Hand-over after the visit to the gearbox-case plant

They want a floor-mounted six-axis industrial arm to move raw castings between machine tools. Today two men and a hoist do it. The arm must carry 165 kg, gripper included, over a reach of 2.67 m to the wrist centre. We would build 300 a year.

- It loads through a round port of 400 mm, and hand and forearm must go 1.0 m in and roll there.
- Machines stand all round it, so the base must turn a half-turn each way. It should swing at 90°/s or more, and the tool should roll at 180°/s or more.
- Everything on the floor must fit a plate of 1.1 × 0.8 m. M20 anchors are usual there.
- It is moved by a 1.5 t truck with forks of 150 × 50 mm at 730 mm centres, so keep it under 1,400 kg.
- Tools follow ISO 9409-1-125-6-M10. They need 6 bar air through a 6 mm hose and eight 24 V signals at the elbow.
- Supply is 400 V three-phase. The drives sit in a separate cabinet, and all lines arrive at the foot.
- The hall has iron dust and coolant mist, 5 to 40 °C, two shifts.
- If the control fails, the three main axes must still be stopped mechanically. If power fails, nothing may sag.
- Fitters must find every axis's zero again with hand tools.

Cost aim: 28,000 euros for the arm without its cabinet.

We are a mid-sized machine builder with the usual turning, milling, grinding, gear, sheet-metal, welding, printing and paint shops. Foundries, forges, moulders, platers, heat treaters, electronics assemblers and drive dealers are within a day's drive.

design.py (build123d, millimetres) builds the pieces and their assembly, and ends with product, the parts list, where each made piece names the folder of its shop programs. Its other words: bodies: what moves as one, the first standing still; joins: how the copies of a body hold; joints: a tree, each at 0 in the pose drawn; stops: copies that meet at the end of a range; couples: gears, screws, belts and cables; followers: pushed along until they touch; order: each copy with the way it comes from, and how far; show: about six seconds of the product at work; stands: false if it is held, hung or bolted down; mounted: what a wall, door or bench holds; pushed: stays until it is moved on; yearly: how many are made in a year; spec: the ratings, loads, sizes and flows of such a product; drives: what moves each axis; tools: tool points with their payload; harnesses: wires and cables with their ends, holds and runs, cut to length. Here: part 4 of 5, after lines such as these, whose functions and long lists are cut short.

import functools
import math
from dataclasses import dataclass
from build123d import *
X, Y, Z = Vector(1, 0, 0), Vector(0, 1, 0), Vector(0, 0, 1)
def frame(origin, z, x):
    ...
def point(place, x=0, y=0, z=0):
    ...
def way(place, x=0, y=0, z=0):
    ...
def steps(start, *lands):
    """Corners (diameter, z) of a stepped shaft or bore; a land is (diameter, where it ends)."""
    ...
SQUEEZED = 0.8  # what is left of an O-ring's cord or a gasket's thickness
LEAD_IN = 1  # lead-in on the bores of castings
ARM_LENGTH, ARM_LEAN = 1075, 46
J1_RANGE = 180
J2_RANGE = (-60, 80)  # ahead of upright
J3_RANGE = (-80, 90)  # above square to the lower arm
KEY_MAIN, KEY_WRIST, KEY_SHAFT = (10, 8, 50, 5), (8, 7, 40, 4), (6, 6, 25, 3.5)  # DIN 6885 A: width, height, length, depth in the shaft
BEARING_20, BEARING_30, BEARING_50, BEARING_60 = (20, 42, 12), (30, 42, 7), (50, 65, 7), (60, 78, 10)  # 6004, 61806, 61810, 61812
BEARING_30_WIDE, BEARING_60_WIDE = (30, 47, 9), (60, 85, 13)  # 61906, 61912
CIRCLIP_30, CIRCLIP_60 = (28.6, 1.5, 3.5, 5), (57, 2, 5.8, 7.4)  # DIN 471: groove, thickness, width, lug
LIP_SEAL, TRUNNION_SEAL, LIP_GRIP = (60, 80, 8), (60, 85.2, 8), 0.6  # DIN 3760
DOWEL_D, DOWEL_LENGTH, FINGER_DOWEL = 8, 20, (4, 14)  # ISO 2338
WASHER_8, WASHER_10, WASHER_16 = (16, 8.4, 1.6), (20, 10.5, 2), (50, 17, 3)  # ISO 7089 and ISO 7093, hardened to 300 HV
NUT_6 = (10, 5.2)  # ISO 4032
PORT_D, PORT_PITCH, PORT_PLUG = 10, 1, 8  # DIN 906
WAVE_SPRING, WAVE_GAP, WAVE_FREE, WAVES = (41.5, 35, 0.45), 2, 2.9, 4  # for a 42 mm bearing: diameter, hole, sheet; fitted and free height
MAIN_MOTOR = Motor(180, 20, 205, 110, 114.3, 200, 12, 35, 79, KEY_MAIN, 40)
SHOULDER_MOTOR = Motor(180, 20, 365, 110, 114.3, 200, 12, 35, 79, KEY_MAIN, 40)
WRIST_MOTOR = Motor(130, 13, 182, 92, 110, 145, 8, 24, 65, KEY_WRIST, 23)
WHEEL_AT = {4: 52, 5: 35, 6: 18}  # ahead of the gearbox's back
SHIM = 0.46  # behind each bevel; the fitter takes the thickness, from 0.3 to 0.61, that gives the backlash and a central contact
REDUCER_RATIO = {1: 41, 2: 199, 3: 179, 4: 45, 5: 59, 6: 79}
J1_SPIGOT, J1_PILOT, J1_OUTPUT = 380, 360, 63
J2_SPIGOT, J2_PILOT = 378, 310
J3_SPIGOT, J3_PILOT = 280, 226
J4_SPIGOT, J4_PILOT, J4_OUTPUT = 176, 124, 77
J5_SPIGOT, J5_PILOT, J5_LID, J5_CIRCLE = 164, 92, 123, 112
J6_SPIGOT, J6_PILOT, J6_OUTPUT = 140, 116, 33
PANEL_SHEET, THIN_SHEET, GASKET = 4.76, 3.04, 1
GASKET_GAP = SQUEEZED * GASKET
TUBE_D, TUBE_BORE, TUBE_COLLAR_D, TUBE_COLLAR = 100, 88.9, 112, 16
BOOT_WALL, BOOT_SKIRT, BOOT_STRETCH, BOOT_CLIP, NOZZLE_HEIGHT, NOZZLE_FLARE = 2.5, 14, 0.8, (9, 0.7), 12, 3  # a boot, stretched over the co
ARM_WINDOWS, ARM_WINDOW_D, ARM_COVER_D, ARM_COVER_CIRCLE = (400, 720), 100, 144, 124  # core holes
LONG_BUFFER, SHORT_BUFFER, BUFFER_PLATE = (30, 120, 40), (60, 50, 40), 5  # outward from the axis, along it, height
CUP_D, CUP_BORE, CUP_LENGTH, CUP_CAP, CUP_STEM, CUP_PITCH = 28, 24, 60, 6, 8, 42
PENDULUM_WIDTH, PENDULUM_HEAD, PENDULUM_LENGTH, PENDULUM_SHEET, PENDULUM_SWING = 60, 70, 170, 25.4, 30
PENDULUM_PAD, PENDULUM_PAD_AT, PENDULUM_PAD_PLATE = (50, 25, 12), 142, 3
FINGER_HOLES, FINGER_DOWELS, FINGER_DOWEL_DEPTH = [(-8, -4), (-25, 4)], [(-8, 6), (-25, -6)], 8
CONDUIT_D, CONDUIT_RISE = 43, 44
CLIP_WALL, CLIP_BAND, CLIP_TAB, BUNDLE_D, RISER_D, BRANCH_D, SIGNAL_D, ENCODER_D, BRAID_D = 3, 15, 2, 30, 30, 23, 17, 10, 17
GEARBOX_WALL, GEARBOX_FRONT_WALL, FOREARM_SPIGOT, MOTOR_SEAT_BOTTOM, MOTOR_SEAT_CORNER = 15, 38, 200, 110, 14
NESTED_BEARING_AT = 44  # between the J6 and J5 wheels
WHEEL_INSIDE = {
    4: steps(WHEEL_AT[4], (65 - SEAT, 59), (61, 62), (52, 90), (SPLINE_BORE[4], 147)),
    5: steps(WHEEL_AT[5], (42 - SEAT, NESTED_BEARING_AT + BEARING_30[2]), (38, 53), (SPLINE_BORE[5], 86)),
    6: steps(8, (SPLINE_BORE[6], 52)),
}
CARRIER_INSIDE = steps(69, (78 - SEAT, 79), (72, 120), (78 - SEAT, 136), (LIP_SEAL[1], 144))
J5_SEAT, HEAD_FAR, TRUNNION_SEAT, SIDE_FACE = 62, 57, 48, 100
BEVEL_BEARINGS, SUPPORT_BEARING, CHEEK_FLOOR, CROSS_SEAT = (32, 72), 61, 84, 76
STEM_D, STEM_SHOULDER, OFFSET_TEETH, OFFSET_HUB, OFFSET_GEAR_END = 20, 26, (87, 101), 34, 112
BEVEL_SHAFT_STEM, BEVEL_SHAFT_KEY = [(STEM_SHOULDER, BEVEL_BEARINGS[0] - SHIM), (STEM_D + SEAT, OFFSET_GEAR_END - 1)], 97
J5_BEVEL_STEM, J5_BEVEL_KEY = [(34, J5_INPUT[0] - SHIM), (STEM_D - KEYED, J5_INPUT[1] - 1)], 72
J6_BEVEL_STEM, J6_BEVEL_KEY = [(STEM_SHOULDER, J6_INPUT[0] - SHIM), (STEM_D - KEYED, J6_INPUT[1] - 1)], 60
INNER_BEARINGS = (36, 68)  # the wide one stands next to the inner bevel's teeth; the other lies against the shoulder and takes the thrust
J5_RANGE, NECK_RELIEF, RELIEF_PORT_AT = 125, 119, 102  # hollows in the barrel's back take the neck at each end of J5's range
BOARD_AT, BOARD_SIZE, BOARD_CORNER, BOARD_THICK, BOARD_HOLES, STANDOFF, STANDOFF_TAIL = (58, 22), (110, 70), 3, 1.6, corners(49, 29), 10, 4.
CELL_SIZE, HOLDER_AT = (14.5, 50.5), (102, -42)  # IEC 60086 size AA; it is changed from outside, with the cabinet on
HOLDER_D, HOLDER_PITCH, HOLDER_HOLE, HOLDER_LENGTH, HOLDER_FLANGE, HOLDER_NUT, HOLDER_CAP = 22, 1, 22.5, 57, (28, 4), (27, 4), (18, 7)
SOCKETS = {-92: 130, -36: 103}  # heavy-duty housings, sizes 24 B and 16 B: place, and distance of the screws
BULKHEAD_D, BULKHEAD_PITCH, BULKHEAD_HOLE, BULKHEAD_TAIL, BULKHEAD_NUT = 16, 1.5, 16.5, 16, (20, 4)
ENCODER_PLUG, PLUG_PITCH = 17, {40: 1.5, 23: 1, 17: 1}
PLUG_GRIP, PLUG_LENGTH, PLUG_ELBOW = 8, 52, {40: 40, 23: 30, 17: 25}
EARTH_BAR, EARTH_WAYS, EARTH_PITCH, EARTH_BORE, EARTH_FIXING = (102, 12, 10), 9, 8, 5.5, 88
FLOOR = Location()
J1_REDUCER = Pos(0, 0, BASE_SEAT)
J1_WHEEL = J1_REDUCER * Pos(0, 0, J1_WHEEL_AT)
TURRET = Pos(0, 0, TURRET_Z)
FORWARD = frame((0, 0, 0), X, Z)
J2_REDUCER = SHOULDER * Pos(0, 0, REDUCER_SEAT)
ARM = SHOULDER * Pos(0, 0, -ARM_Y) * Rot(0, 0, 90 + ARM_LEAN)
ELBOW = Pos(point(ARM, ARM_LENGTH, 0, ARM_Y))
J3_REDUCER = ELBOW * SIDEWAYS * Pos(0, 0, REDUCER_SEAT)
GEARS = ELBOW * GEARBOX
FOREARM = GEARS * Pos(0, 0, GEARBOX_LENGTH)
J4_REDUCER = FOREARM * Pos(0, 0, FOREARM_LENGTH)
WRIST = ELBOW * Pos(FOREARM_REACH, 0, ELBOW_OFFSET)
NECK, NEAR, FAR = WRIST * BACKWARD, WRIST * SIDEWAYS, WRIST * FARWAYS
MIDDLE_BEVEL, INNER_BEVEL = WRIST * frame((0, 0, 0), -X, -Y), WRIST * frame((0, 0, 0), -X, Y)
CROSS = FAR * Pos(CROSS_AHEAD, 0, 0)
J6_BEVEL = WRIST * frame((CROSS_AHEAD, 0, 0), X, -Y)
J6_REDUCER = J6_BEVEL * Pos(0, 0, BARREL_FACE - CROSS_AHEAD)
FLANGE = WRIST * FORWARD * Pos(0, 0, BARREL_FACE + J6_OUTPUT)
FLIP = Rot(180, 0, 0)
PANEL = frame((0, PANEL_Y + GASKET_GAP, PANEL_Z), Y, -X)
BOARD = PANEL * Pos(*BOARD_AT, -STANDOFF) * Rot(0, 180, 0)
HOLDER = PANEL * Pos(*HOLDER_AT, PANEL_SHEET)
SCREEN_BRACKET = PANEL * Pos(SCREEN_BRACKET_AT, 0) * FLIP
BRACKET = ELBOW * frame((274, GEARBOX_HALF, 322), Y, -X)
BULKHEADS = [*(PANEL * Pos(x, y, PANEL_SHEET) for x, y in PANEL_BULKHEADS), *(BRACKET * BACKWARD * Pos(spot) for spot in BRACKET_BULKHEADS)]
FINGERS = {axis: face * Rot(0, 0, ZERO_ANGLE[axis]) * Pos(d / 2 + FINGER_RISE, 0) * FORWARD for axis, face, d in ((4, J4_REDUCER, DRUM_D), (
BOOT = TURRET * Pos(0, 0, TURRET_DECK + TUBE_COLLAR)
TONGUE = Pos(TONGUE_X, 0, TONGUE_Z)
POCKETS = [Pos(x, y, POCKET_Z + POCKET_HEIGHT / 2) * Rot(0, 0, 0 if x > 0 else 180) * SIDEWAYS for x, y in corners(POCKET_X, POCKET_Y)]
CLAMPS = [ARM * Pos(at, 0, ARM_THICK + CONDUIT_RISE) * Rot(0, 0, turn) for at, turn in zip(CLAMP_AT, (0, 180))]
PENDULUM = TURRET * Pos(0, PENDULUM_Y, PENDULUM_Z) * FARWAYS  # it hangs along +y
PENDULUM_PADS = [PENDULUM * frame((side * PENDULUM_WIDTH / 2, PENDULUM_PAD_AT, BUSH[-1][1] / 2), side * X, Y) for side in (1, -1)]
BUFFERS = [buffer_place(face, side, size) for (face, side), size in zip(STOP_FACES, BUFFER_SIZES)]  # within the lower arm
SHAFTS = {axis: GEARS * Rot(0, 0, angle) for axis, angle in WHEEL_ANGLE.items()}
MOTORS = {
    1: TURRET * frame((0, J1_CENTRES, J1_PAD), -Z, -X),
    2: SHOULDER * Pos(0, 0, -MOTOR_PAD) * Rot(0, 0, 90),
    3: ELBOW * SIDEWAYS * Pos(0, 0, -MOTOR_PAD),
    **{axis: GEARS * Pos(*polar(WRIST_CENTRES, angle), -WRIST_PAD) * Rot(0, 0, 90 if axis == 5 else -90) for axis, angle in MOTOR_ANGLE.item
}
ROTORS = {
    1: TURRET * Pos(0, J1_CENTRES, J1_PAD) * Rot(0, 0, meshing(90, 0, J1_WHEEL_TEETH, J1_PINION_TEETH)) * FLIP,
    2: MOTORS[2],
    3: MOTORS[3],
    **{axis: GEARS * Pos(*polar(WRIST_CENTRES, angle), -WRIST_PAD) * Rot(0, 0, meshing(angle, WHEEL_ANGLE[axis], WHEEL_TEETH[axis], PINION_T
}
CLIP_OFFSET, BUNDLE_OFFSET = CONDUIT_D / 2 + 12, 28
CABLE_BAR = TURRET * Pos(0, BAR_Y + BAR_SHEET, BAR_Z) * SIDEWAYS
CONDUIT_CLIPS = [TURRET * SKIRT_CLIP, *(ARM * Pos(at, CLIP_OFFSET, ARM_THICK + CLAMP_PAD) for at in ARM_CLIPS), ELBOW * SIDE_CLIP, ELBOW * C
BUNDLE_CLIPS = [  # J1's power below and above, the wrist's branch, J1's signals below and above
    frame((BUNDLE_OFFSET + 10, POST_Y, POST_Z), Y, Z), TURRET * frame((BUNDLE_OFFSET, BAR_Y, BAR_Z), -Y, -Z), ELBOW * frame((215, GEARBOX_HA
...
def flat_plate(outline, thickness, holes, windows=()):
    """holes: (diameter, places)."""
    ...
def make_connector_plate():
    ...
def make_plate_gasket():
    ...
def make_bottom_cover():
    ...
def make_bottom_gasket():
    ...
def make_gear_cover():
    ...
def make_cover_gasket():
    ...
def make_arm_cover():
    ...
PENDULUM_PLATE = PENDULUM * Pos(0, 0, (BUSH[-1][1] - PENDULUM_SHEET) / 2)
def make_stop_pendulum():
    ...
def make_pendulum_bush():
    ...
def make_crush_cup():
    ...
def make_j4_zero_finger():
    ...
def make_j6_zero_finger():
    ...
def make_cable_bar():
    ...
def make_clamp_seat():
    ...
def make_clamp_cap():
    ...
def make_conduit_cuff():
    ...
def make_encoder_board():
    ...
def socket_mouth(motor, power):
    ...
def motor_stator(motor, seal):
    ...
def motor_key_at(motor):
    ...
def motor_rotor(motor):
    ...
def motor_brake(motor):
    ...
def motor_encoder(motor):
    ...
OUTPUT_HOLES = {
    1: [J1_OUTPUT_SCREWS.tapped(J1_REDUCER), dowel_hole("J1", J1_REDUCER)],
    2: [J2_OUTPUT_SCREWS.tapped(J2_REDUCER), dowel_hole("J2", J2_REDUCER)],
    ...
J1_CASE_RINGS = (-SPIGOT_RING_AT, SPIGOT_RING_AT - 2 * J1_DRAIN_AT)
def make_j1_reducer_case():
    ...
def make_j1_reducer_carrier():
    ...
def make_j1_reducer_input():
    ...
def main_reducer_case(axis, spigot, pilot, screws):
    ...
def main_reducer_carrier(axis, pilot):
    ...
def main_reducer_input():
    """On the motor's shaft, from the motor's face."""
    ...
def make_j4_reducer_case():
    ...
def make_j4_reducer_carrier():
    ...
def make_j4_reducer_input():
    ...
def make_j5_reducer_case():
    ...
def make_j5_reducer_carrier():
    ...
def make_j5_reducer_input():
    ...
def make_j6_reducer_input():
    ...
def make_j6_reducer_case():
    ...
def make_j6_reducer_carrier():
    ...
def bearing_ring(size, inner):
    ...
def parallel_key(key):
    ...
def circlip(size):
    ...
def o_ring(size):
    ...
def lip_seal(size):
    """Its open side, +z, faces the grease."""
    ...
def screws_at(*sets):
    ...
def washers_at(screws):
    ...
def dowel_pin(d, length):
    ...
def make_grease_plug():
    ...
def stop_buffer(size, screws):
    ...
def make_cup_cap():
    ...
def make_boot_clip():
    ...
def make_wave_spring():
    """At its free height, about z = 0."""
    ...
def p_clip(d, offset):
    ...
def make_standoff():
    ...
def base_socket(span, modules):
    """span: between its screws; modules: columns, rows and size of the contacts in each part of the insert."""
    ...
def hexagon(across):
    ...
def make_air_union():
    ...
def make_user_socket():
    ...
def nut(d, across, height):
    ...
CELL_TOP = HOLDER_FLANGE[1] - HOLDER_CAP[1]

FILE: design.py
def make_cell_holder():
    with BuildPart() as holder:
        add(round_body(steps(-HOLDER_LENGTH, (HOLDER_D - 3, -BULKHEAD_TAIL), (HOLDER_D, 0), HOLDER_FLANGE)))
        add(round_body(steps(CELL_TOP - CELL_SIZE[1], (CELL_SIZE[0] + 0.5, CELL_TOP - 1), (HOLDER_CAP[0], HOLDER_FLANGE[1]))), mode=Mode.SUBTRACT)
    return holder.part


def make_holder_cap():
    d, seat = HOLDER_FLANGE
    with BuildPart() as cap:
        add(round_body(steps(CELL_TOP, (HOLDER_CAP[0], seat), (d - 2, seat + 10)), [0, 0, 0, 1.5]))
        with Locations((0, 0, seat + 10)):
            Box(d / 2, 2, 5, mode=Mode.SUBTRACT)  # coin slot
    return cap.part


def make_backup_cell():
    d, length = CELL_SIZE
    return round_body(steps(0, (d, length - 1), (5.5, length)))


def make_earth_bar():
    """The wires enter from above, and their clamping screws face the same way as its own."""
    length, width, thick = EARTH_BAR
    with BuildPart() as bar:
        add(flat_plate(pad((length, width), 1), thick, [(5.5, EARTH_SCREWS.spots)]))
        with BuildSketch(Plane.XY.offset(thick)):
            with GridLocations(EARTH_PITCH, 0, EARTH_WAYS, 1):
                Circle(3)
        extrude(amount=4)
        with Locations((0, 0, thick / 2)), GridLocations(EARTH_PITCH, 0, EARTH_WAYS, 1):
            Cylinder(EARTH_BORE / 2, width, rotation=(90, 0, 0), mode=Mode.SUBTRACT)
    return bar.part


def make_earth_lock_washer():
    d, hole, thick = LOCK_WASHER
    with BuildPart() as washer:
        with BuildSketch():
            Circle(d / 2)
            Circle(hole / 2, mode=Mode.SUBTRACT)
        extrude(amount=thick)
    return washer.part

def plug_outlet(d, angled):
    """Where the cable leaves a plug, whose socket's mouth is the origin."""
    return frame((1.3 * PLUG_ELBOW[d], 0, PLUG_ELBOW[d]), X, Z) if angled else Pos(0, 0, PLUG_LENGTH)


def motor_plug(d, angled=True):
    outlet = plug_outlet(d, angled)
    end = PLUG_ELBOW[d] + d / 2 + 2 if angled else PLUG_LENGTH - 18
    with BuildPart() as plug:
        add(round_body(steps(-PLUG_GRIP, (d + 6, 10), (d + 1, end)), [1, 1, 0, 2]))  # coupling nut and shell
        add(outlet * round_body(steps(-1.3 * PLUG_ELBOW[d], (d - 3, 0)), [0, 3]))
        extrude(outlet * Pos(0, 0, -5) * hexagon(d), -10)  # gland
        add(round_body(steps(-PLUG_GRIP, (d, 0))), mode=Mode.SUBTRACT)
    return plug.part


def key_place(shaft, d, at, key):
    return shaft * Location(key_plane(d, at, key))


def face_ring_place(face, name):
    return face * Pos(0, 0, -SQUEEZED * FACE_RINGS[name][1] / 2)


BEARINGS_20 = [bevel * Pos(0, 0, z) for bevel in (FAR, CROSS) for z in BEVEL_BEARINGS]
BEARINGS_30 = [*(GEARS * Pos(0, 0, z) for z in (GEARBOX_WALL - BEARING_30[2], NESTED_BEARING_AT)), NECK * Pos(0, 0, INNER_BEARINGS[1])]
WIDE_BEARING = NECK * Pos(0, 0, INNER_BEARINGS[0])
BEARINGS_60 = [*(GEARS * Pos(0, 0, z) for z in (69, 120)), *(NECK * Pos(0, 0, z) for z in (50, 148))]
FORK_BEARING = FAR * Pos(0, 0, SUPPORT_BEARING)  # opposite J5's reducer; with the hand tilted, it shares J4's torque
PORT_OWNERS = [
    ("base", FLOOR, BASE_PORTS), ("turret", TURRET, TURRET_PORTS), ("lower arm", ARM, HUB_PORTS), ("forearm", ELBOW, ELBOW_PORTS), ("forearm", FOREARM, FOREARM_PORTS),
    ("wrist", WRIST, WRIST_PORTS), ("hand", WRIST, TILT_PORTS), ("hand", NEAR, SIDE_PORTS), ("flange", FLANGE, FLANGE_PORTS),
]
PORTS = [(body, owner * place) for body, owner, ports in PORT_OWNERS for place, _ in ports]
STEM_SHIMS = [place * Pos(0, 0, stem[0][1]) for place, stem in ((FAR, BEVEL_SHAFT_STEM), (CROSS, BEVEL_SHAFT_STEM), (NEAR, J5_BEVEL_STEM), (J6_BEVEL, J6_BEVEL_STEM))]
POWER_SOCKET, SIGNAL_SOCKET = (PANEL * Pos(at, 0, PANEL_SHEET) for at in SOCKETS)
POWER_SPAN, SIGNAL_SPAN = SOCKETS.values()
POWER_MODULES = [*3 * [(2, 1, 8)], (3, 1, 6), (5, 4, 3), (5, 5, 2)]  # 70 A for J2 and J3, 40 A for J1, 16 A for the wrist, 4 A for the brakes
MOTOR_SIZES = {1: MAIN_MOTOR, 2: SHOULDER_MOTOR, 3: MAIN_MOTOR, 4: WRIST_MOTOR, 5: WRIST_MOTOR, 6: WRIST_MOTOR}
CABLE_WAYS = {1: (Z - 2 * Y, Z), 2: (-X, -X), 3: (Z, Z), 4: (X, X - Z), 5: (Z, Z), 6: (X, X - Z)}  # how power and encoder cable leave their plugs; J1's encoder plug is straight
PLUGS = {(axis, power): frame(point(MOTORS[axis], *socket_mouth(motor, power)), way(MOTORS[axis], x=1), CABLE_WAYS[axis][not power]) for axis, motor in MOTOR_SIZES.items() for power in (True, False)}

if __name__ == "__main__":
    def at(places, piece):
        return [place * piece for place in places]

    main, wrist = [MOTORS[1], MOTORS[3]], [MOTORS[axis] for axis in (4, 5, 6)]
    assembly = Compound(children=[
        FLOOR * make_base(),  # Base-1
        BOTTOM_SCREWS.face * Pos(0, 0, (GASKET_GAP - GASKET) / 2) * make_bottom_gasket(),  # Bottom gasket-1
        BOTTOM_SCREWS.face * Pos(0, 0, GASKET_GAP) * make_bottom_cover(),  # Bottom cover-1
        *at(POCKETS, make_fork_pocket()),  # Fork pocket
        TONGUE * make_base_tongue(),  # Base tongue-1
        PANEL_SCREWS.face * Pos(0, 0, (GASKET_GAP - GASKET) / 2) * make_plate_gasket(),  # Plate gasket-1
        PANEL * make_connector_plate(),  # Connector plate-1
        POWER_SOCKET * base_socket(POWER_SPAN, POWER_MODULES),  # Power socket-1
        SIGNAL_SOCKET * base_socket(SIGNAL_SPAN, [(4, 10, 3)]),  # Signal socket-1
        *at([BOARD * Pos(spot) for spot in BOARD_HOLES], make_standoff()),  # Standoff
        BOARD * make_encoder_board(),  # Encoder board-1
        HOLDER * make_cell_holder(),  # Cell holder-1
        HOLDER * Pos(0, 0, -PANEL_SHEET) * FLIP * nut(HOLDER_D, *HOLDER_NUT),  # Holder nut-1
        HOLDER * Pos(0, 0, CELL_TOP - CELL_SIZE[1]) * make_backup_cell(),  # Backup cell-1
        HOLDER * make_holder_cap(),  # Holder cap-1
        SCREEN_BRACKET * make_screen_bracket(),  # Screen bracket-1
        *at([clamp * Pos(0, 0, -THIN_SHEET) * FLIP for clamp in SCREEN_CLAMPS], nut(6, *NUT_6)),  # Screen clamp nut
        *at(SCREEN_CLAMPS, p_clip(BRAID_D, BUNDLE_OFFSET)),  # Screen clamp
        J1_REDUCER * make_j1_reducer_case(),  # J1 reducer case-1
        J1_REDUCER * make_j1_reducer_carrier(),  # J1 reducer carrier-1
        J1_REDUCER * make_j1_reducer_input(),  # J1 reducer input-1
        J1_WHEEL * make_centre_gear(),  # Centre gear-1
        ROTORS[1] * make_j1_pinion(),  # J1 pinion-1
        J1_END_SCREW.face * make_j1_end_washer(),  # J1 end washer-1
        TURRET * make_turret(),  # Turret-1
        TURRET * make_guard_tube(),  # Guard tube-1
        BOOT * make_cable_boot(),  # Cable boot-1
        BOOT * Pos(0, 0, 2 - BOOT_SKIRT) * make_boot_clip(),  # Boot clip-1
        CABLE_BAR * make_cable_bar(),  # Cable bar-1
        PENDULUM * make_pendulum_bush(),  # Pendulum bush-1
        PENDULUM_PLATE * make_stop_pendulum(),  # Stop pendulum-1
        *at(PENDULUM_PADS, stop_buffer(PENDULUM_PAD, PAD_SCREWS[0])),  # Pendulum pad
        *at(main, motor_stator(MAIN_MOTOR, "main")),  # Main motor stator
        *at([ROTORS[1], ROTORS[3]], motor_rotor(MAIN_MOTOR)),  # Main motor rotor
        *at(main, motor_brake(MAIN_MOTOR)),  # Main motor brake
        *at(main, motor_encoder(MAIN_MOTOR)),  # Main motor encoder
        MOTORS[2] * motor_stator(SHOULDER_MOTOR, "main"),  # Shoulder motor stator-1
        ROTORS[2] * motor_rotor(SHOULDER_MOTOR),  # Shoulder motor rotor-1
        MOTORS[2] * motor_brake(SHOULDER_MOTOR),  # Shoulder motor brake-1
        MOTORS[2] * motor_encoder(SHOULDER_MOTOR),  # Shoulder motor encoder-1
        J2_REDUCER * main_reducer_case(2, J2_SPIGOT, J2_PILOT, J2_CASE_SCREWS),  # J2 reducer case-1
        J2_REDUCER * main_reducer_carrier(2, J2_PILOT),  # J2 reducer carrier-1
        ROTORS[2] * main_reducer_input(),  # J2 reducer input-1
        ARM * make_lower_arm(),  # Lower arm-1
        *at([ARM * FLIP * Pos(x, 0) for x in ARM_WINDOWS], make_arm_cover()),  # Arm cover
        *at(CLAMPS, make_clamp_seat()),  # Clamp seat
        *at([clamp * FORWARD for clamp in CLAMPS], make_conduit_cuff()),  # Conduit cuff
        *at(CLAMPS, make_clamp_cap()),  # Clamp cap
        J3_REDUCER * main_reducer_case(3, J3_SPIGOT, J3_PILOT, J3_CASE_SCREWS),  # J3 reducer case-1
        J3_REDUCER * main_reducer_carrier(3, J3_PILOT),  # J3 reducer carrier-1
        ROTORS[3] * main_reducer_input(),  # J3 reducer input-1
        ELBOW * make_elbow_housing(),  # Elbow housing-1
        *at(wrist, motor_stator(WRIST_MOTOR, "wrist")),  # Wrist motor stator
        *at([ROTORS[axis] for axis in (4, 5, 6)], motor_rotor(WRIST_MOTOR)),  # Wrist motor rotor
        *at(wrist, motor_brake(WRIST_MOTOR)),  # Wrist motor brake
        *at(wrist, motor_encoder(WRIST_MOTOR)),  # Wrist motor encoder
        ROTORS[4] * make_j4_pinion(),  # J4 pinion-1
        ROTORS[5] * make_j5_pinion(),  # J5 pinion-1
        ROTORS[6] * make_j6_pinion(),  # J6 pinion-1
        SHAFTS[4] * make_j4_wheel(),  # J4 wheel-1
        SHAFTS[5] * make_j5_wheel(),  # J5 wheel-1
        SHAFTS[6] * make_j6_wheel(),  # J6 wheel-1
        SHAFTS[4] * make_outer_shaft(),  # Outer shaft-1
        SHAFTS[5] * make_middle_shaft(),  # Middle shaft-1
        SHAFTS[6] * make_inner_shaft(),  # Inner shaft-1
        GEARS * make_gear_carrier(),  # Gear carrier-1
        BEARINGS_30[0] * Pos(0, 0, -WAVE_GAP / 2) * make_wave_spring(),  # Wave spring-1
        GEARS * Pos(0, 0, CARRIER_INSIDE[-1][1]) * FLIP * lip_seal(LIP_SEAL),  # Lip seal-1
        FAR * Pos(0, 0, CHEEK_FLOOR - LEAD_IN - TRUNNION_SEAL[2]) * lip_seal(TRUNNION_SEAL),  # Trunnion seal-1
        FOREARM * make_forearm(),  # Forearm-1
        J4_REDUCER * make_j4_reducer_case(),  # J4 reducer case-1
        J4_REDUCER * make_j4_reducer_carrier(),  # J4 reducer carrier-1
        J4_REDUCER * make_j4_reducer_input(),  # J4 reducer input-1
        WRIST * make_wrist_body(),  # Wrist body-1
        NECK * make_neck_sleeve(),  # Neck sleeve-1
        MIDDLE_BEVEL * make_middle_bevel(),  # Middle bevel-1
        INNER_BEVEL * make_inner_bevel(),  # Inner bevel-1
        WIDE_BEARING * Pos(0, 0, BEARING_30_WIDE[2]) * make_bearing_spacer(),  # Bearing spacer-1
        NEAR * make_j5_bevel(),  # J5 bevel-1
        J6_BEVEL * make_j6_bevel(),  # J6 bevel-1
        *at([FAR, CROSS], make_bevel_shaft()),  # Bevel shaft
        *at([place * Pos(0, 0, BEARING_20[2]) for place in BEARINGS_20[::2]], make_stem_spacer()),  # Stem spacer
        *at(STEM_SHIMS, make_stem_shim()),  # Stem shim
        WIDE_BEARING * Pos(0, 0, -SHIM) * make_inner_shim(),  # Inner shim-1
        NECK_SCREWS.face * make_neck_shim(),  # Neck shim-1
        FAR * make_trunnion(),  # Trunnion-1
        CROSS * make_cross_sleeve(),  # Cross sleeve-1
        FAR * make_idler_gear(),  # Idler gear-1
        CROSS * make_cross_gear(),  # Cross gear-1
        *at(SHAFT_ENDS, make_end_washer()),  # End washer
        NEAR * make_j5_reducer_case(),  # J5 reducer case-1
        NEAR * make_j5_reducer_carrier(),  # J5 reducer carrier-1
        NEAR * make_j5_reducer_input(),  # J5 reducer input-1
        WRIST * make_tilting_housing(),  # Tilting housing-1
        NEAR * make_side_plate(),  # Side plate-1
        COVER_SCREWS.face * Pos(0, 0, (GASKET_GAP - GASKET) / 2) * make_cover_gasket(),  # Cover gasket-1
        COVER_SCREWS.face * Pos(0, 0, GASKET_GAP) * make_gear_cover(),  # Gear cover-1
        J6_REDUCER * make_j6_reducer_case(),  # J6 reducer case-1
        J6_REDUCER * make_j6_reducer_carrier(),  # J6 reducer carrier-1
        J6_BEVEL * make_j6_reducer_input(),  # J6 reducer input-1
        FLANGE * make_tool_flange(),  # Tool flange-1
        *at(BEARINGS_20, bearing_ring(BEARING_20, True)),  # Bearing 20 inner
        *at(BEARINGS_20, bearing_ring(BEARING_20, False)),  # Bearing 20 outer
        *at(BEARINGS_30, bearing_ring(BEARING_30, True)),  # Bearing 30 inner
        *at(BEARINGS_30, bearing_ring(BEARING_30, False)),  # Bearing 30 outer
        WIDE_BEARING * bearing_ring(BEARING_30_WIDE, True),  # Bearing 30 wide inner-1
        WIDE_BEARING * bearing_ring(BEARING_30_WIDE, False),  # Bearing 30 wide outer-1
        GEARS * Pos(0, 0, WHEEL_AT[4]) * bearing_ring(BEARING_50, True),  # Bearing 50 inner-1
        GEARS * Pos(0, 0, WHEEL_AT[4]) * bearing_ring(BEARING_50, False),  # Bearing 50 outer-1
        *at(BEARINGS_60, bearing_ring(BEARING_60, True)),  # Bearing 60 inner
        *at(BEARINGS_60, bearing_ring(BEARING_60, False)),  # Bearing 60 outer
        FORK_BEARING * bearing_ring(BEARING_60_WIDE, True),  # Bearing 60 wide inner-1
        FORK_BEARING * bearing_ring(BEARING_60_WIDE, False),  # Bearing 60 wide outer-1
        BEARINGS_30[2] * Pos(0, 0, BEARING_30[2]) * circlip(CIRCLIP_30),  # Circlip 30-1
        *at([BEARINGS_60[k] * Pos(0, 0, BEARING_60[2]) for k in (1, 3)], circlip(CIRCLIP_60)),  # Circlip 60
        *at([key_place(ROTORS[axis], MAIN_MOTOR.shaft_d, motor_key_at(MAIN_MOTOR), KEY_MAIN) for axis in (1, 2, 3)], parallel_key(KEY_MAIN)),  # Main motor key
        *at([key_place(ROTORS[axis], WRIST_MOTOR.shaft_d, motor_key_at(WRIST_MOTOR), KEY_WRIST) for axis in (4, 5, 6)], parallel_key(KEY_WRIST)),  # Wrist motor key
        *at([key_place(bevel, STEM_D, z, KEY_SHAFT) for bevel, z in ((FAR, BEVEL_SHAFT_KEY), (CROSS, BEVEL_SHAFT_KEY), (NEAR, J5_BEVEL_KEY), (J6_BEVEL, J6_BEVEL_KEY))], parallel_key(KEY_SHAFT)),  # Bevel key
        *at([place * Pos(0, 0, -DOWEL_LENGTH / 2) for place in DOWELS.values()], dowel_pin(DOWEL_D, DOWEL_LENGTH)),  # Dowel
        FINGERS[4] * make_j4_zero_finger(),  # J4 zero finger-1
        FINGERS[6] * make_j6_zero_finger(),  # J6 zero finger-1
        *at([finger * Pos(*spot, -FINGER_DOWEL_DEPTH) for finger in FINGERS.values() for spot in FINGER_DOWELS], dowel_pin(*FINGER_DOWEL)),  # Finger dowel
        *at([face_ring_place(MOTORS[axis], "main") for axis in (1, 2, 3)], o_ring(FACE_RINGS["main"])),  # Main motor O-ring
        *at([face_ring_place(place, "wrist") for place in wrist], o_ring(FACE_RINGS["wrist"])),  # Wrist motor O-ring
        face_ring_place(J1_OUTPUT_SCREWS.face, "J1") * o_ring(FACE_RINGS["J1"]),  # J1 carrier O-ring-1
        face_ring_place(J2_OUTPUT_SCREWS.face, "J2") * o_ring(FACE_RINGS["J2"]),  # J2 carrier O-ring-1
        face_ring_place(J3_OUTPUT_SCREWS.face, "J3") * o_ring(FACE_RINGS["J3"]),  # J3 carrier O-ring-1
        face_ring_place(J4_OUTPUT_SCREWS.face, "J4") * o_ring(FACE_RINGS["J4"]),  # J4 carrier O-ring-1
        face_ring_place(J5_CARRIER_SCREWS.face * FLIP, "J5") * o_ring(FACE_RINGS["J5"]),  # J5 carrier O-ring-1
        face_ring_place(FLANGE, "J6") * o_ring(FACE_RINGS["J6"]),  # J6 carrier O-ring-1
        face_ring_place(FOREARM * FLIP, "forearm") * o_ring(FACE_RINGS["forearm"]),  # Forearm O-ring-1
        face_ring_place(TRUNNION_SCREWS.face * FLIP, "trunnion") * o_ring(FACE_RINGS["trunnion"]),  # Trunnion O-ring-1
        *at([J1_REDUCER * Pos(0, 0, z) for z in J1_CASE_RINGS], o_ring(spigot_ring(J1_SPIGOT))),  # J1 case O-ring
        J2_REDUCER * Pos(0, 0, -SPIGOT_RING_AT) * o_ring(spigot_ring(J2_SPIGOT)),  # J2 case O-ring-1
        J3_REDUCER * Pos(0, 0, -SPIGOT_RING_AT) * o_ring(spigot_ring(J3_SPIGOT)),  # J3 case O-ring-1
        J4_REDUCER * Pos(0, 0, -SPIGOT_RING_AT) * o_ring(spigot_ring(J4_SPIGOT)),  # J4 case O-ring-1
        RIM_SCREWS.face * Pos(0, 0, SPIGOT_RING_AT) * o_ring(spigot_ring(J5_SPIGOT)),  # J5 case O-ring-1
        J6_REDUCER * Pos(0, 0, -SPIGOT_RING_AT) * o_ring(spigot_ring(J6_SPIGOT)),  # J6 case O-ring-1
        TURRET * Pos(0, 0, TUBE_RING_AT) * o_ring(spigot_ring(TUBE_D)),  # Tube O-ring-1
        *at([place for _, place in PORTS], make_grease_plug()),  # Grease plug
        *at(CUP_PLACES, make_crush_cup()),  # Crush cup
        *at(CUP_PLACES, make_cup_cap()),  # Cup cap
        ARM * BUFFERS[2] * stop_buffer(LONG_BUFFER, BUFFER_SCREWS[0]),  # Stop buffer-1
        ARM * BUFFERS[3] * stop_buffer(SHORT_BUFFER, BUFFER_SCREWS[1]),  # Short stop buffer-1
        *at(CONDUIT_CLIPS, p_clip(CONDUIT_D, CLIP_OFFSET)),  # Conduit clip
        BUNDLE_CLIPS[0] * p_clip(BUNDLE_D, BUNDLE_OFFSET),  # Bundle clip-1
        BUNDLE_CLIPS[1] * p_clip(RISER_D, BUNDLE_OFFSET),  # Riser clip-1
        BUNDLE_CLIPS[2] * p_clip(BRANCH_D, BUNDLE_OFFSET),  # Branch clip-1
        BUNDLE_CLIPS[3] * p_clip(SIGNAL_D, BUNDLE_OFFSET),  # Signal clip-1
        BUNDLE_CLIPS[4] * p_clip(ENCODER_D, BUNDLE_OFFSET),  # Encoder clip-1
        *at([PLUGS[axis, True] for axis in (1, 2, 3)], motor_plug(MAIN_MOTOR.plug)),  # Main power plug
        *at([PLUGS[axis, True] for axis in (4, 5, 6)], motor_plug(WRIST_MOTOR.plug)),  # Wrist power plug
        PLUGS[1, False] * motor_plug(ENCODER_PLUG, False),  # Straight encoder plug-1
        *at([PLUGS[axis, False] for axis in range(2, 7)], motor_plug(ENCODER_PLUG)),  # Angled encoder plug
        BRACKET * make_service_bracket(),  # Service bracket-1
        *at(BULKHEADS[::2], make_air_union()),  # Air union
        *at(BULKHEADS[1::2], make_user_socket()),  # User socket
        *at([place * Pos(0, 0, -sheet) * FLIP for place, sheet in zip(BULKHEADS, 2 * [PANEL_SHEET] + 2 * [THIN_SHEET])], nut(BULKHEAD_D, *BULKHEAD_NUT)),  # Lock nut
        *screws_at(BRACKET_SCREWS),  # Bracket screw
        EARTH * make_earth_bar(),  # Earth bar-1
        *at([EARTH * Pos(*spot, EARTH_BAR[2]) for spot in EARTH_SCREWS.spots], make_earth_lock_washer()),  # Earth lock washer
        *screws_at(EARTH_SCREWS),  # Earth screw
        *screws_at(PENDULUM_SCREW),  # Pendulum screw
        *washers_at(PENDULUM_SCREW),  # Pendulum washer
        *screws_at(*PAD_SCREWS),  # Pad screw
        *screws_at(*CUP_SCREWS),  # Cup screw
        *screws_at(*BUFFER_SCREWS),  # Buffer screw
        *screws_at(POCKET_SCREWS),  # Pocket screw
        *screws_at(TONGUE_SCREWS),  # Tongue screw
        *screws_at(BOTTOM_SCREWS),  # Bottom screw

        *screws_at(SCREEN_BRACKET_SCREWS),  # Screen bracket screw
        *screws_at(*SCREEN_CLAMP_SCREWS),  # Screen clamp screw
        *screws_at(PANEL_SCREWS),  # Plate screw
        *screws_at(SOCKET_SCREWS),  # Socket screw
        *screws_at(BOARD_SCREWS),  # Board screw
        *screws_at(J1_CASE_SCREWS),  # J1 case screw
        *screws_at(J1_OUTPUT_SCREWS),  # Turret screw
        *screws_at(J1_WHEEL_SCREWS),  # Centre gear screw
        *screws_at(J2_CASE_SCREWS),  # J2 case screw
        *screws_at(J2_OUTPUT_SCREWS),  # Shoulder hub screw
        *screws_at(J3_CASE_SCREWS),  # J3 case screw
        *screws_at(J3_OUTPUT_SCREWS),  # Elbow hub screw
        *screws_at(FOREARM_SCREWS),  # Forearm screw
        *washers_at(FOREARM_SCREWS),  # Forearm washer
        *screws_at(CARRIER_SCREWS),  # Carrier screw
        *screws_at(J4_CASE_SCREWS),  # J4 case screw
        *screws_at(J4_OUTPUT_SCREWS),  # Wrist screw
        *screws_at(NECK_SCREWS),  # Neck sleeve screw
        *screws_at(TRUNNION_SCREWS),  # Trunnion screw
        *screws_at(J5_CARRIER_SCREWS),  # J5 carrier screw
        *screws_at(RIM_SCREWS),  # Side disc screw
        *washers_at(RIM_SCREWS),  # Side disc washer
        *screws_at(SIDE_SCREWS),  # Side tongue screw
        *washers_at(SIDE_SCREWS),  # Side tongue washer
        *screws_at(*FINGER_SCREWS.values()),  # Finger screw
        *screws_at(CROSS_SCREWS),  # Cross sleeve screw
        *screws_at(COVER_SCREWS),  # Gear cover screw
        *screws_at(J6_CASE_SCREWS),  # J6 case screw
        *screws_at(FLANGE_SCREWS),  # Flange screw
        *screws_at(ARM_COVER_SCREWS),  # Arm cover screw
        *screws_at(BAR_SCREWS),  # Cable bar screw
        *screws_at(*SEAT_SCREWS),  # Clamp seat screw
        *screws_at(*CAP_SCREWS),  # Clamp cap screw
        *screws_at(*CLIP_SCREWS),  # Clip screw
        *screws_at(*MAIN_MOTOR_SCREWS[:2]),  # Main motor screw
        *screws_at(MAIN_MOTOR_SCREWS[2]),  # Elbow motor screw
        *screws_at(*WRIST_MOTOR_SCREWS),  # Wrist motor screw
        *screws_at(*END_SCREWS[:3]),  # Pinion screw
        *screws_at(*END_SCREWS[3:]),  # End screw
        *screws_at(J1_END_SCREW),  # J1 end screw
        *screws_at(*INPUT_SCREWS),  # Input gear screw
    ])


# The bill of materials

TURQUOISE, BLACK, OLIVE = "#00ccd0 paint", "#15171c paint", "#4a5228 paint"
GEAR_STEEL = "case-hardening steel 16MnCr5"
MADE = {
    ("ductile iron", BLACK): ["Base"],
    ("ductile iron", TURQUOISE): ["Turret", "Lower arm", "Wrist body"],
    ("aluminium A356", TURQUOISE): ["Elbow housing", "Forearm", "Tilting housing", "Side plate"],  # solution-treated and aged to T6 before machining
    ("mild steel S235", BLACK): ["Base tongue", "Connector plate", "Bottom cover"],
    ("mild steel S235", "zinc steel"): ["Screen bracket", "Crush cup"],
    ("structural steel S355", BLACK): ["Fork pocket"],
    ("mild steel S235", TURQUOISE): ["Arm cover", "Gear cover", "Cable bar", "Service bracket", "J4 zero finger", "J6 zero finger"],
    ("structural steel S355", TURQUOISE): ["Stop pendulum"],
    ("wear steel 450 HB", "blackened steel"): ["End washer", "J1 end washer"],
    ("stainless steel 304", "steel"): ["Stem shim", "Inner shim", "Neck shim"],
    ("structural steel S355", "steel"): ["Outer shaft", "Middle shaft"],
    ("steel C45", "steel"): ["Inner shaft", "Gear carrier", "Neck sleeve", "Trunnion", "Cross sleeve", "Bearing spacer", "Stem spacer"],
    ("alloy steel 42CrMo4", "steel"): ["Tool flange", "Pendulum bush"],
    (GEAR_STEEL, "steel"): ["Centre gear", "J1 pinion", "J4 pinion", "J5 pinion", "J6 pinion", "J4 wheel", "J5 wheel", "J6 wheel", "Middle bevel", "Inner bevel", "J5 bevel", "J6 bevel", "Bevel shaft", "Idler gear", "Cross gear"],
    ("aluminium 6061-T6", TURQUOISE): ["Clamp seat", "Clamp cap"],
    ("aluminium 6061-T6", "aluminium"): ["Guard tube"],
    ("acetal (POM)", "white plastic"): ["Conduit cuff"],
    ("rubber NBR", "black rubber"): ["Plate gasket", "Cover gasket", "Bottom gasket", "Cable boot"],
    ("FR4", "green plastic"): ["Encoder board"],
}
ALL_SCREWS = [
    POCKET_SCREWS, TONGUE_SCREWS, PANEL_SCREWS, SOCKET_SCREWS, BOARD_SCREWS, J1_CASE_SCREWS, J1_OUTPUT_SCREWS, J1_WHEEL_SCREWS, J2_CASE_SCREWS, J2_OUTPUT_SCREWS,
    J3_CASE_SCREWS, J3_OUTPUT_SCREWS, FOREARM_SCREWS, CARRIER_SCREWS, J4_CASE_SCREWS, J4_OUTPUT_SCREWS, NECK_SCREWS, TRUNNION_SCREWS, J5_CARRIER_SCREWS, RIM_SCREWS,
    SIDE_SCREWS, CROSS_SCREWS, COVER_SCREWS, J6_CASE_SCREWS, FLANGE_SCREWS, ARM_COVER_SCREWS, BAR_SCREWS, BRACKET_SCREWS, EARTH_SCREWS, J1_END_SCREW, PENDULUM_SCREW,
    *CUP_SCREWS, BOTTOM_SCREWS, SCREEN_BRACKET_SCREWS, *SCREEN_CLAMP_SCREWS, *PAD_SCREWS, *BUFFER_SCREWS, *SEAT_SCREWS, *CAP_SCREWS, *CLIP_SCREWS, *MAIN_MOTOR_SCREWS, *WRIST_MOTOR_SCREWS, *END_SCREWS, *INPUT_SCREWS, *FINGER_SCREWS.values(),
]
# Rating, and grams of stator, rotor, brake and encoder. No winding gives over 2 N m an ampere, so the back-EMF at 3000 rpm is 363 V at most.
SERVOS = {
    "Main motor": ("7.3 kW, 35 N m at 2000 rpm, 100 N m peak, 18 A, brake 60 N m, 180 frame", (16500, 6500, 4500, 600)),
    "Shoulder motor": ("13 kW, 62 N m at 2000 rpm, 170 N m peak, 31 A, brake 120 N m, 180 frame", (35000, 13500, 5500, 600)),
    "Wrist motor": ("2.5 kW, 11.9 N m at 2000 rpm, 35 N m peak, 6.5 A, brake 24 N m, 130 frame", (7000, 2700, 2000, 400)),
}
# Rating, and grams of case, carrier and input
REDUCERS = {
    1: ("hollow, 440 across, 3136 N m", (30000, 44000, 7500)),
    2: ("420 across, 9000 N m", (46000, 87000, 2300)),
    3: ("325 across, 4900 N m", (22000, 35000, 2300)),
    4: ("hollow, 222 across, 1100 N m", (7500, 10000, 1600)),
    5: ("208 across, 1100 N m", (4500, 5000, 700)),
    6: ("176 across, 600 N m", (3600, 4000, 500)),
}
MOTOR_OF = {1: ("Main motor", 1), 2: ("Shoulder motor", 1), 3: ("Main motor", 2), 4: ("Wrist motor", 1), 5: ("Wrist motor", 2), 6: ("Wrist motor", 3)}
SPIGOTS = dict(enumerate((J1_SPIGOT, J2_SPIGOT, J3_SPIGOT, J4_SPIGOT, J5_SPIGOT, J6_SPIGOT), 1))


def threads(*tables):
    return [{"male": False, "d": holes.d, "pitch": holes.pitch, "from": list(mouth), "to": list(mouth - holes.out * holes.depth)} for holes in tables if holes.kind == "tap" for mouth in holes.mouths]


def stud(d, pitch, start, end):
    return {"male": True, "d": d, "pitch": pitch, "from": [0, 0, start], "to": [0, 0, end]}


def bought(what, finish, grams, material="steel C45", **more):
    return {"bought": what, "finish": finish, "material": material, "grams": grams, **more}


def washer_name(screw_name):
    return screw_name.replace("screw", "washer")


def seal(size):
    return {"bought": "ORING {:g}x{:g}".format(*size), "material": "rubber NBR"}


PIECES = {name: {"folder": name.lower().replace(" ", "_"), "material": material, "finish": finish} for (material, finish), names in MADE.items() for name in names}
# Cap screws are class 12.9 and button heads 10.9; all but the earth and board screws go in with thread locker, and the grease plugs with sealant; sizes alone are listed
PIECES |= {each.name: {"bought": f"{each.standard} M{each.size}x{each.length}", "finish": "blackened steel"} for each in ALL_SCREWS}
for each in (FOREARM_SCREWS, J4_CASE_SCREWS, J4_OUTPUT_SCREWS, RIM_SCREWS, SIDE_SCREWS, J3_OUTPUT_SCREWS):
    PIECES[each.name]["finish"] = TURQUOISE
for name, (rating, grams) in SERVOS.items():
    for part, weight in zip(("stator", "rotor", "brake", "encoder"), grams):
        PIECES[f"{name} {part}"] = bought(f"AC servo motor 400 V {rating}, 3000 rpm top, with 24 V spring brake and 23-bit multi-turn encoder", "steel" if part == "rotor" else BLACK, weight)
    size = next(MOTOR_SIZES[axis] for axis, (other, _) in MOTOR_OF.items() if other == name)
    PIECES[f"{name} rotor"]["threads"] = threads(end_hole(size.shaft, size.screw))
    for part, power, d in (("brake", True, size.plug), ("encoder", False, ENCODER_PLUG)):
        mouth = socket_mouth(size, power)
        PIECES[f"{name} {part}"]["threads"] = [{"male": True, "d": d, "pitch": PLUG_PITCH[d], "from": list(mouth), "to": list(mouth - X * (PLUG_GRIP + 2))}]
for name, form, d, rating, finish, grams in (
    ("Main power plug", "angled", MAIN_MOTOR.plug, "U, V, W, leading earth and 2 brake contacts, 630 V 70 A", BLACK, 420),
    ("Wrist power plug", "angled", WRIST_MOTOR.plug, "5 contacts and leading earth, 630 V 28 A", OLIVE, 130),
    *((f"{form.title()} encoder plug", form, ENCODER_PLUG, "6 contacts, 60 V 3.6 A", OLIVE, 60) for form in ("straight", "angled")),
):
    PIECES[name] = bought(f"{form} keyed circular plug M{d}, {rating}, with screen clamp, IP67", finish, grams, "zinc", threads=[{**stud(d, PLUG_PITCH[d], -PLUG_GRIP, 0), "male": False}])
for axis, (rating, grams) in REDUCERS.items():
    for part, weight in zip(("case", "carrier", "input"), grams):
        finish = "steel" if part == "input" or axis == 1 else TURQUOISE
        PIECES[f"J{axis} reducer {part}"] = bought(f"cycloidal reducer {rating}, {REDUCER_RATIO[axis]}:1, with angular-contact main bearings and lip seals", finish, weight)
    PIECES[f"J{axis} reducer carrier"]["threads"] = threads(*OUTPUT_HOLES[axis])
    PIECES[f"J{axis} carrier O-ring"] = seal(FACE_RINGS[f"J{axis}"])
    PIECES[f"J{axis} case O-ring"] = seal(spigot_ring(SPIGOTS[axis]))
PIECES["J1 reducer input"]["threads"] = threads(J1_WHEEL_SCREWS.tapped(J1_REDUCER))
PIECES["J5 reducer case"]["threads"] = threads(RIM_SCREWS.tapped(NEAR))
for name, size, number, grams in ((20, BEARING_20, 6004, 69), (30, BEARING_30, 61806, 27), ("30 wide", BEARING_30_WIDE, 61906, 50), (50, BEARING_50, 61810, 52), (60, BEARING_60, 61812, 110), ("60 wide", BEARING_60_WIDE, 61912, 200)):
    for part, share in (("inner", 0.35), ("outer", 0.65)):
        PIECES[f"Bearing {name} {part}"] = bought("ball bearing {}-2RS C3, {} x {} x {}".format(number, *size), "steel", round(grams * share), "bearing steel 100Cr6")
for name, key in (("Main motor key", KEY_MAIN), ("Wrist motor key", KEY_WRIST), ("Bevel key", KEY_SHAFT)):
    PIECES[name] = bought("parallel key DIN6885 A {} x {} x {}, steel C45".format(*key), "bright steel", round(math.prod(key[:3]) * 0.0075))
PIECES |= {
    "Main motor O-ring": seal(FACE_RINGS["main"]),
    "Wrist motor O-ring": seal(FACE_RINGS["wrist"]),
    "Forearm O-ring": seal(FACE_RINGS["forearm"]),
    "Trunnion O-ring": seal(FACE_RINGS["trunnion"]),
    "Trunnion seal": bought("rotary shaft seal 60 x 85 x 8, type A, nbr", "black rubber", 48, "rubber NBR"),
    "Tube O-ring": seal(spigot_ring(TUBE_D)),
    "Lip seal": bought("rotary shaft seal 60 x 80 x 8, type A, nbr", "black rubber", 40, "rubber NBR"),
    "Circlip 30": bought("shaft circlip DIN 471 30 x 1.5, groove 28.6 x 1.6", "blackened steel", 3, "spring steel", flexible=True),
    "Circlip 60": bought("shaft circlip DIN 471 60 x 2, groove 57 x 2.15", "blackened steel", 13, "spring steel", flexible=True),
    "Dowel": {"bought": f"ISO2338 {DOWEL_D}x{DOWEL_LENGTH}"},
    "Finger dowel": {"bought": "ISO2338 {}x{}".format(*FINGER_DOWEL)},
    **{washer_name(each.name): {"bought": f"ISO7089 M{each.size}", "finish": TURQUOISE} for each in (FOREARM_SCREWS, RIM_SCREWS, SIDE_SCREWS)},
    "Grease plug": bought("taper screw plug DIN906 M10x1, steel, hexagon socket 5", "blackened steel", 4, threads=[stud(PORT_D, PORT_PITCH, 0, -PORT_PLUG)]),
    **{name: bought("block buffer {} x {} x {}, polyurethane 95 Shore A on a steel plate with two holes for M{}".format(*size, thread), "black rubber", grams)
       for name, size, thread, grams in (("Stop buffer", LONG_BUFFER, 6, 280), ("Short stop buffer", SHORT_BUFFER, 6, 230), ("Pendulum pad", PENDULUM_PAD, 4, 40))},
    "Cup cap": bought(f"push-in bumper {CUP_D} x {CUP_CAP}, polyurethane 95 Shore A, ribbed stem for a {CUP_BORE} bore", "black rubber", 9, "TPU"),
    "Pendulum washer": bought("large washer ISO 7093, {1} x {0} x {2}, 300 HV".format(*WASHER_16), "blackened steel", 41),
    "Boot clip": bought("worm-drive hose clip DIN 3017, 100 to 120, band 9", "blackened steel", 32, "stainless steel 304"),
    "Wave spring": bought("wave spring washer for bearings, {} x {} x {}, {} high when free, 120 N at {}".format(*WAVE_SPRING, WAVE_FREE, WAVE_GAP), "blackened steel", 1.4, "spring steel", flexible=True),
    "Conduit clip": bought(f"rubber-lined steel P-clip, {CONDUIT_D} across, with a long tab for M6", "black rubber", 30),
    **{name: bought(f"screen clamp, unlined P-clip of tin-plated steel, {d} across, with a long tab for M6", "bright steel", grams) for name, d, grams in (("Bundle clip", BUNDLE_D, 20), ("Screen clamp", BRAID_D, 12))},
    "Signal clip": bought(f"rubber-lined steel P-clip, {SIGNAL_D} across, with a long tab for M6", "black rubber", 12),
    "Encoder clip": bought(f"rubber-lined steel P-clip, {ENCODER_D} across, with a long tab for M6", "black rubber", 9),
    "Riser clip": bought(f"rubber-lined steel P-clip, {RISER_D} across, with a long tab for M6", "black rubber", 18),
    "Branch clip": bought(f"rubber-lined steel P-clip, {BRANCH_D} across, with a long tab for M6", "black rubber", 15),
    "Standoff": bought("hexagon standoff M3 x 10, male and female", "brass", 2, "brass C360", threads=[stud(3, 0.5, -STANDOFF, -STANDOFF - STANDOFF_TAIL), {**stud(3, 0.5, 0, -7), "male": False}]),
    "Earth bar": bought(f"earth terminal bar, brass, {EARTH_WAYS} screw terminals to 16 mm2", "brass", 80, "brass C360"),
    "Earth lock washer": bought("serrated lock washer DIN 6798 A 5.3", "bright steel", 0.27, "spring steel"),
    "Power socket": bought("heavy-duty modular bulkhead socket, size 24 B, 500 V, crimp contacts: 6 of 70 A, 3 of 40 A, 20 of 16 A, 25 of 4 A at 50 V, and a leading earth on the frame", "grey paint", 480, "aluminium A380"),
    "Signal socket": bought("heavy-duty bulkhead socket, size 16 B, 40 crimp contacts and earth, 250 V 10 A", "grey paint", 290, "aluminium A380"),
    "Air union": bought("push-in bulkhead union for 6 mm hose, M16x1.5, 10 bar", "chrome", 35, "brass C360", threads=[stud(BULKHEAD_D, BULKHEAD_PITCH, 0, -BULKHEAD_TAIL)]),
    "User socket": bought("panel socket M12, 12 contacts, 30 V 1.5 A, M16x1.5", "chrome", 25, "brass C360", threads=[stud(BULKHEAD_D, BULKHEAD_PITCH, 0, -BULKHEAD_TAIL)]),
    "Cell holder": bought("panel battery holder for one AA cell, M22x1, sealed to IP67, with two solder tags", "black plastic", 14, "PA6",
                          threads=[stud(HOLDER_D, HOLDER_PITCH, 0, -BULKHEAD_TAIL), {**stud(HOLDER_CAP[0], HOLDER_PITCH, HOLDER_FLANGE[1], CELL_TOP - 1), "male": False}]),
    "Holder nut": bought("panel nut M22x1, 27 across flats", "black plastic", 2, "PA6", threads=[{**stud(HOLDER_D, HOLDER_PITCH, 0, HOLDER_NUT[1]), "male": False}]),
    "Holder cap": bought("screw cap M18x1 of the panel battery holder, with contact and seal", "black plastic", 8, "PA6", threads=[stud(HOLDER_CAP[0], HOLDER_PITCH, HOLDER_FLANGE[1], CELL_TOP)]),
    "Backup cell": bought("primary cell ER14505, size AA, 3.6 V 2.6 Ah", "steel", 18, "stainless steel 304"),
    "Screen clamp nut": {"bought": "ISO4032 M6"},
    "Lock nut": bought("lock nut M16x1.5, 20 across flats", "chrome", 5, "brass C360", threads=[{**stud(BULKHEAD_D, BULKHEAD_PITCH, 0, BULKHEAD_NUT[1]), "male": False}]),
}


def copies(name, *numbers):
    return [f"{name}-{k}" for k in numbers or [1]]


def firsts(*names):
    return [f"{name}-1" for name in names]


def named(*sets):
    """The copies of sets of screws."""
    names = []
    for each in sets:
        index = [id(other) for other in ALL_SCREWS].index(id(each))
        before = sum(len(other.spots) for other in ALL_SCREWS[:index] if other.name == each.name)
        names += copies(each.name, *range(before + 1, before + len(each.spots) + 1))
    return names


def washers(*sets):
    return [washer_name(name) for name in named(*sets)]


def motor_part(axis, part):
    return "{} {part}-{}".format(*MOTOR_OF[axis], part=part)


def motor_fitting(axis, what):
    return f"Main motor {what}-{axis}" if axis < 4 else f"Wrist motor {what}-{axis - 3}"


MOTOR_SCREWS = dict(enumerate(MAIN_MOTOR_SCREWS + WRIST_MOTOR_SCREWS, 1))


def motor_plugs(axis):
    return [f"Main power plug-{axis}" if axis < 4 else f"Wrist power plug-{axis - 3}", f"Angled encoder plug-{axis - 1}" if axis > 1 else "Straight encoder plug-1"]


def grease_plugs(body):
    return [f"Grease plug-{k}" for k, (owner, _) in enumerate(PORTS, 1) if owner == body]


def motor_case(*axes):
    return [name for axis in axes for name in (*(motor_part(axis, part) for part in ("stator", "brake", "encoder")), motor_fitting(axis, "O-ring"), *motor_plugs(axis), *named(MOTOR_SCREWS[axis]))]


def rotor(axis, *carried):
    return [motor_part(axis, "rotor"), motor_fitting(axis, "key"), *carried]


def reducer_part(axis, part):
    return firsts(f"J{axis} reducer {part}", f"J{axis} {part} O-ring")


def finger_dowels(axis):
    return copies("Finger dowel", axis - 3, axis - 2)


def zero_finger_parts(axis):
    return [f"J{axis} zero finger-1", *finger_dowels(axis), *named(FINGER_SCREWS[axis])]


def shaft_end(k):
    return [f"End washer-{k}", *named(END_SCREWS[k - 1])]


BUFFER_NAMES = firsts("Stop buffer", "Short stop buffer")
CUPS, CUP_CAPS = (copies(name, 1, 2, 3, 4, 5, 6) for name in ("Crush cup", "Cup cap"))
BODIES = {
    "base": ["Base-1"],
    "turret": [
        *firsts("Turret", "Guard tube", "Tube O-ring", "Cable bar", "Dowel", "Riser clip", "Encoder clip", "Pendulum bush", "Pendulum washer", "Cable boot", "Boot clip"), *copies("Conduit clip", 1, 6), *reducer_part(1, "carrier"), *reducer_part(2, "case"), *motor_case(1, 2),
        *grease_plugs("turret"), *named(J1_OUTPUT_SCREWS, J2_CASE_SCREWS, BAR_SCREWS, PENDULUM_SCREW, *(CLIP_SCREWS[k] for k in (0, 5, 7, 10)))],
    "pendulum": ["Stop pendulum-1", *copies("Pendulum pad", 1, 2), *named(*PAD_SCREWS)],
    "lower arm": [
        "Lower arm-1", *reducer_part(2, "carrier"), *reducer_part(3, "carrier"), *copies("Dowel", 2, 3), *grease_plugs("lower arm"), *copies("Conduit clip", 2, 3), *BUFFER_NAMES, *CUPS, *CUP_CAPS,
        *(f"{name}-{k}" for name in ("Arm cover", "Clamp seat", "Conduit cuff", "Clamp cap") for k in (1, 2)),
        *named(J2_OUTPUT_SCREWS, J3_OUTPUT_SCREWS, ARM_COVER_SCREWS, *CUP_SCREWS, *BUFFER_SCREWS, *SEAT_SCREWS, *CAP_SCREWS, *CLIP_SCREWS[1:3])],
    "forearm": [
        *firsts("Elbow housing", "Forearm", "Gear carrier", "Lip seal", "Wave spring", "Bearing 30 outer"), *copies("Bearing 60 outer", 1, 2), "Dowel-4", "Forearm O-ring-1", "Branch clip-1",
        *reducer_part(3, "case"), *reducer_part(4, "case"), *motor_case(3, 4, 5, 6), *grease_plugs("forearm"), *copies("Conduit clip", 4, 5), *zero_finger_parts(4), *washers(FOREARM_SCREWS),
        "Service bracket-1", "Air union-2", "User socket-2", *copies("Lock nut", 3, 4), *named(J3_CASE_SCREWS, FOREARM_SCREWS, CARRIER_SCREWS, J4_CASE_SCREWS, BRACKET_SCREWS, *CLIP_SCREWS[3:5], CLIP_SCREWS[8])],
    "wrist": [
        *firsts("Wrist body", "Neck sleeve", "Neck shim", "Trunnion", "Trunnion O-ring"), *reducer_part(4, "carrier"), *reducer_part(5, "carrier"), *copies("Dowel", 5, 6), *grease_plugs("wrist"),
        *copies("Bearing 60 outer", 3, 4), "Bearing 60 wide inner-1", *copies("Bearing 20 outer", 1, 2), *named(J4_OUTPUT_SCREWS, NECK_SCREWS, TRUNNION_SCREWS, J5_CARRIER_SCREWS)],
    "hand": [
        *firsts("Tilting housing", "Side plate", "Cross sleeve", "Cover gasket", "Gear cover", "Trunnion seal"), *zero_finger_parts(6), *grease_plugs("hand"), *reducer_part(5, "case"), *reducer_part(6, "case"),
        "Bearing 60 wide outer-1", *copies("Bearing 20 outer", 3, 4), *named(RIM_SCREWS, SIDE_SCREWS, CROSS_SCREWS, COVER_SCREWS, J6_CASE_SCREWS), *washers(RIM_SCREWS, SIDE_SCREWS)],
    "flange": ["Tool flange-1", *reducer_part(6, "carrier"), "Dowel-7", *grease_plugs("flange"), *named(FLANGE_SCREWS)],
    "J1 rotor": rotor(1, *firsts("J1 pinion", "J1 end washer", "J1 end screw")),
    **{f"J{axis} rotor": rotor(axis, f"J{axis} reducer input-1", f"Input gear screw-{axis - 1}") for axis in (2, 3)},
    **{f"J{axis} rotor": rotor(axis, f"J{axis} pinion-1", *shaft_end(axis - 3)) for axis in (4, 5, 6)},
    "centre gear": [*firsts("Centre gear", "J1 reducer input"), *named(J1_WHEEL_SCREWS)],
    "outer shaft": [*firsts("Outer shaft", "J4 wheel", "J4 reducer input", "Circlip 60", "Bearing 50 outer"), *copies("Bearing 60 inner", 1, 2)],
    "middle shaft": [*firsts("Middle shaft", "J5 wheel", "Middle bevel", "Bearing 50 inner"), "Circlip 60-2", *copies("Bearing 60 inner", 3, 4), *copies("Bearing 30 outer", 2, 3), "Bearing 30 wide outer-1"],
    "inner shaft": [*firsts("Inner shaft", "J6 wheel", "Inner bevel", "Inner shim", "Bearing spacer", "Circlip 30"), *copies("Bearing 30 inner", 1, 2, 3), "Bearing 30 wide inner-1"],
    "J5 input": [*firsts("J5 bevel", "J5 reducer input"), "Bevel key-3", "Stem shim-3", *shaft_end(7)],
    "idler": [*firsts("Bevel shaft", "Idler gear", "Bevel key", "Stem shim", "Stem spacer"), *copies("Bearing 20 inner", 1, 2), *shaft_end(4)],
    "cross shaft": ["Bevel shaft-2", "Cross gear-1", "Bevel key-2", "Stem shim-2", "Stem spacer-2", *copies("Bearing 20 inner", 3, 4), *shaft_end(5)],
    "J6 input": [*firsts("J6 bevel", "J6 reducer input"), "Bevel key-4", "Stem shim-4", *shaft_end(6)],
}

# Each bearing: size, number, its shaft and its housing; the outer rings of the gearbox's tail bearing and of J5's support bearing slide in their bores
BEARING_SEATS = [
    *((20, k, "Bevel shaft-1", "Trunnion-1") for k in (1, 2)), *((20, k, "Bevel shaft-2", "Cross sleeve-1") for k in (3, 4)),
    (30, 1, "J6 wheel-1"), (30, 2, "J6 wheel-1", "J5 wheel-1"), *((d, k, "Inner bevel-1", "Middle bevel-1") for d, k in (("30 wide", 1), (30, 3))), (50, 1, "J5 wheel-1", "J4 wheel-1"),
    *((60, k, "J4 wheel-1", "Gear carrier-1") for k in (1, 2)), *((60, k, "Middle bevel-1", "Neck sleeve-1") for k in (3, 4)), ("60 wide", 1, "Trunnion-1"),
]
DOWEL_SEATS = firsts("J1 reducer carrier", "J2 reducer carrier", "J3 reducer carrier", "Elbow housing", "J4 reducer carrier", "J5 reducer carrier", "J6 reducer carrier")
JOINS = [
    *([f"Bearing {d} {part}-{k}", seat, "press"] for d, k, *seats in BEARING_SEATS for part, seat in zip(("inner", "outer"), seats)),
    *([f"Dowel-{k}", seat, "press"] for k, seat in enumerate(DOWEL_SEATS, 1)),
    ["Outer shaft-1", "J4 wheel-1", "glue"], ["Middle shaft-1", "J5 wheel-1", "glue"], ["Inner shaft-1", "J6 wheel-1", "glue"],  # retaining compound, which leaves the bearing seats over it their size
    ["Guard tube-1", "Turret-1", "press"], ["Lip seal-1", "Gear carrier-1", "press"], ["Trunnion seal-1", "Tilting housing-1", "press"],
    *([dowel, seat, "press"] for axis, seat in ((4, "Forearm-1"), (6, "Tilting housing-1")) for dowel in finger_dowels(axis)),
    *([cap, cup, "press"] for cap, cup in zip(CUP_CAPS, CUPS)),
    *([f"Conduit cuff-{k}", f"Clamp cap-{k}", "clamp"] for k in (1, 2)), ["Cable boot-1", "Boot clip-1", "clamp"], ["Guard tube-1", "Cable boot-1", "press"],
]


def hinge(name, on, place, axis, travel=None, moves=None):
    return {"name": name, "type": "hinge", "on": on, "moves": moves or name, "at": list(point(place)), "axis": list(axis), **({"range": travel} if travel else {})}


# The ranges are the controller's; the stops of J1, J2 and J3 stand just beyond them
JOINTS = [
    hinge("J1", "base", TURRET, Z, [-J1_RANGE, J1_RANGE], "turret"),
    hinge("J2", "turret", J2_REDUCER, Y, [ARM_LEAN + end for end in J2_RANGE], "lower arm"),
    hinge("J3", "lower arm", J3_REDUCER, -Y, [ARM_LEAN + end for end in J3_RANGE], "forearm"),
    hinge("J4", "forearm", J4_REDUCER, X, [-360, 360], "wrist"),
    hinge("J5", "wrist", WRIST, Y, [-J5_RANGE, J5_RANGE], "hand"),
    hinge("J6", "hand", J6_REDUCER, X, [-360, 360], "flange"),
    {**hinge("pendulum", "turret", PENDULUM, Y, [-PENDULUM_SWING, PENDULUM_SWING]), "holds_by": "load"},
    hinge("centre gear", "turret", J1_WHEEL, Z),
    hinge("J1 rotor", "turret", ROTORS[1], Z),
    hinge("J2 rotor", "turret", ROTORS[2], Y),
    hinge("J3 rotor", "forearm", ROTORS[3], Y),
    *(hinge(f"J{axis} rotor", "forearm", ROTORS[axis], X) for axis in (4, 5, 6)),
    *(hinge(f"{name} shaft", "forearm", GEARS * Pos(0, 0, WHEEL_INSIDE[axis][0][1]), X) for name, axis in (("outer", 4), ("middle", 5), ("inner", 6))),
    hinge("J5 input", "wrist", NEAR * Pos(0, 0, J5_SEAT), Y),
    hinge("idler", "wrist", FAR * Pos(0, 0, TRUNNION_SEAT), Y),
    hinge("cross shaft", "hand", CROSS * Pos(0, 0, CROSS_SEAT), Y),
    hinge("J6 input", "hand", J6_REDUCER, X),
]


def geared(follows, drive, ratio, *between):
    return {"follows": follows, "drive": drive, "ratio": ratio, "between": list(between)}


def reduced(follows, axis, sign=1, output="carrier"):
    return {**geared(follows, f"J{axis}", sign * REDUCER_RATIO[axis], f"J{axis} reducer input-1", f"J{axis} reducer {output}-1"), "unit": True}
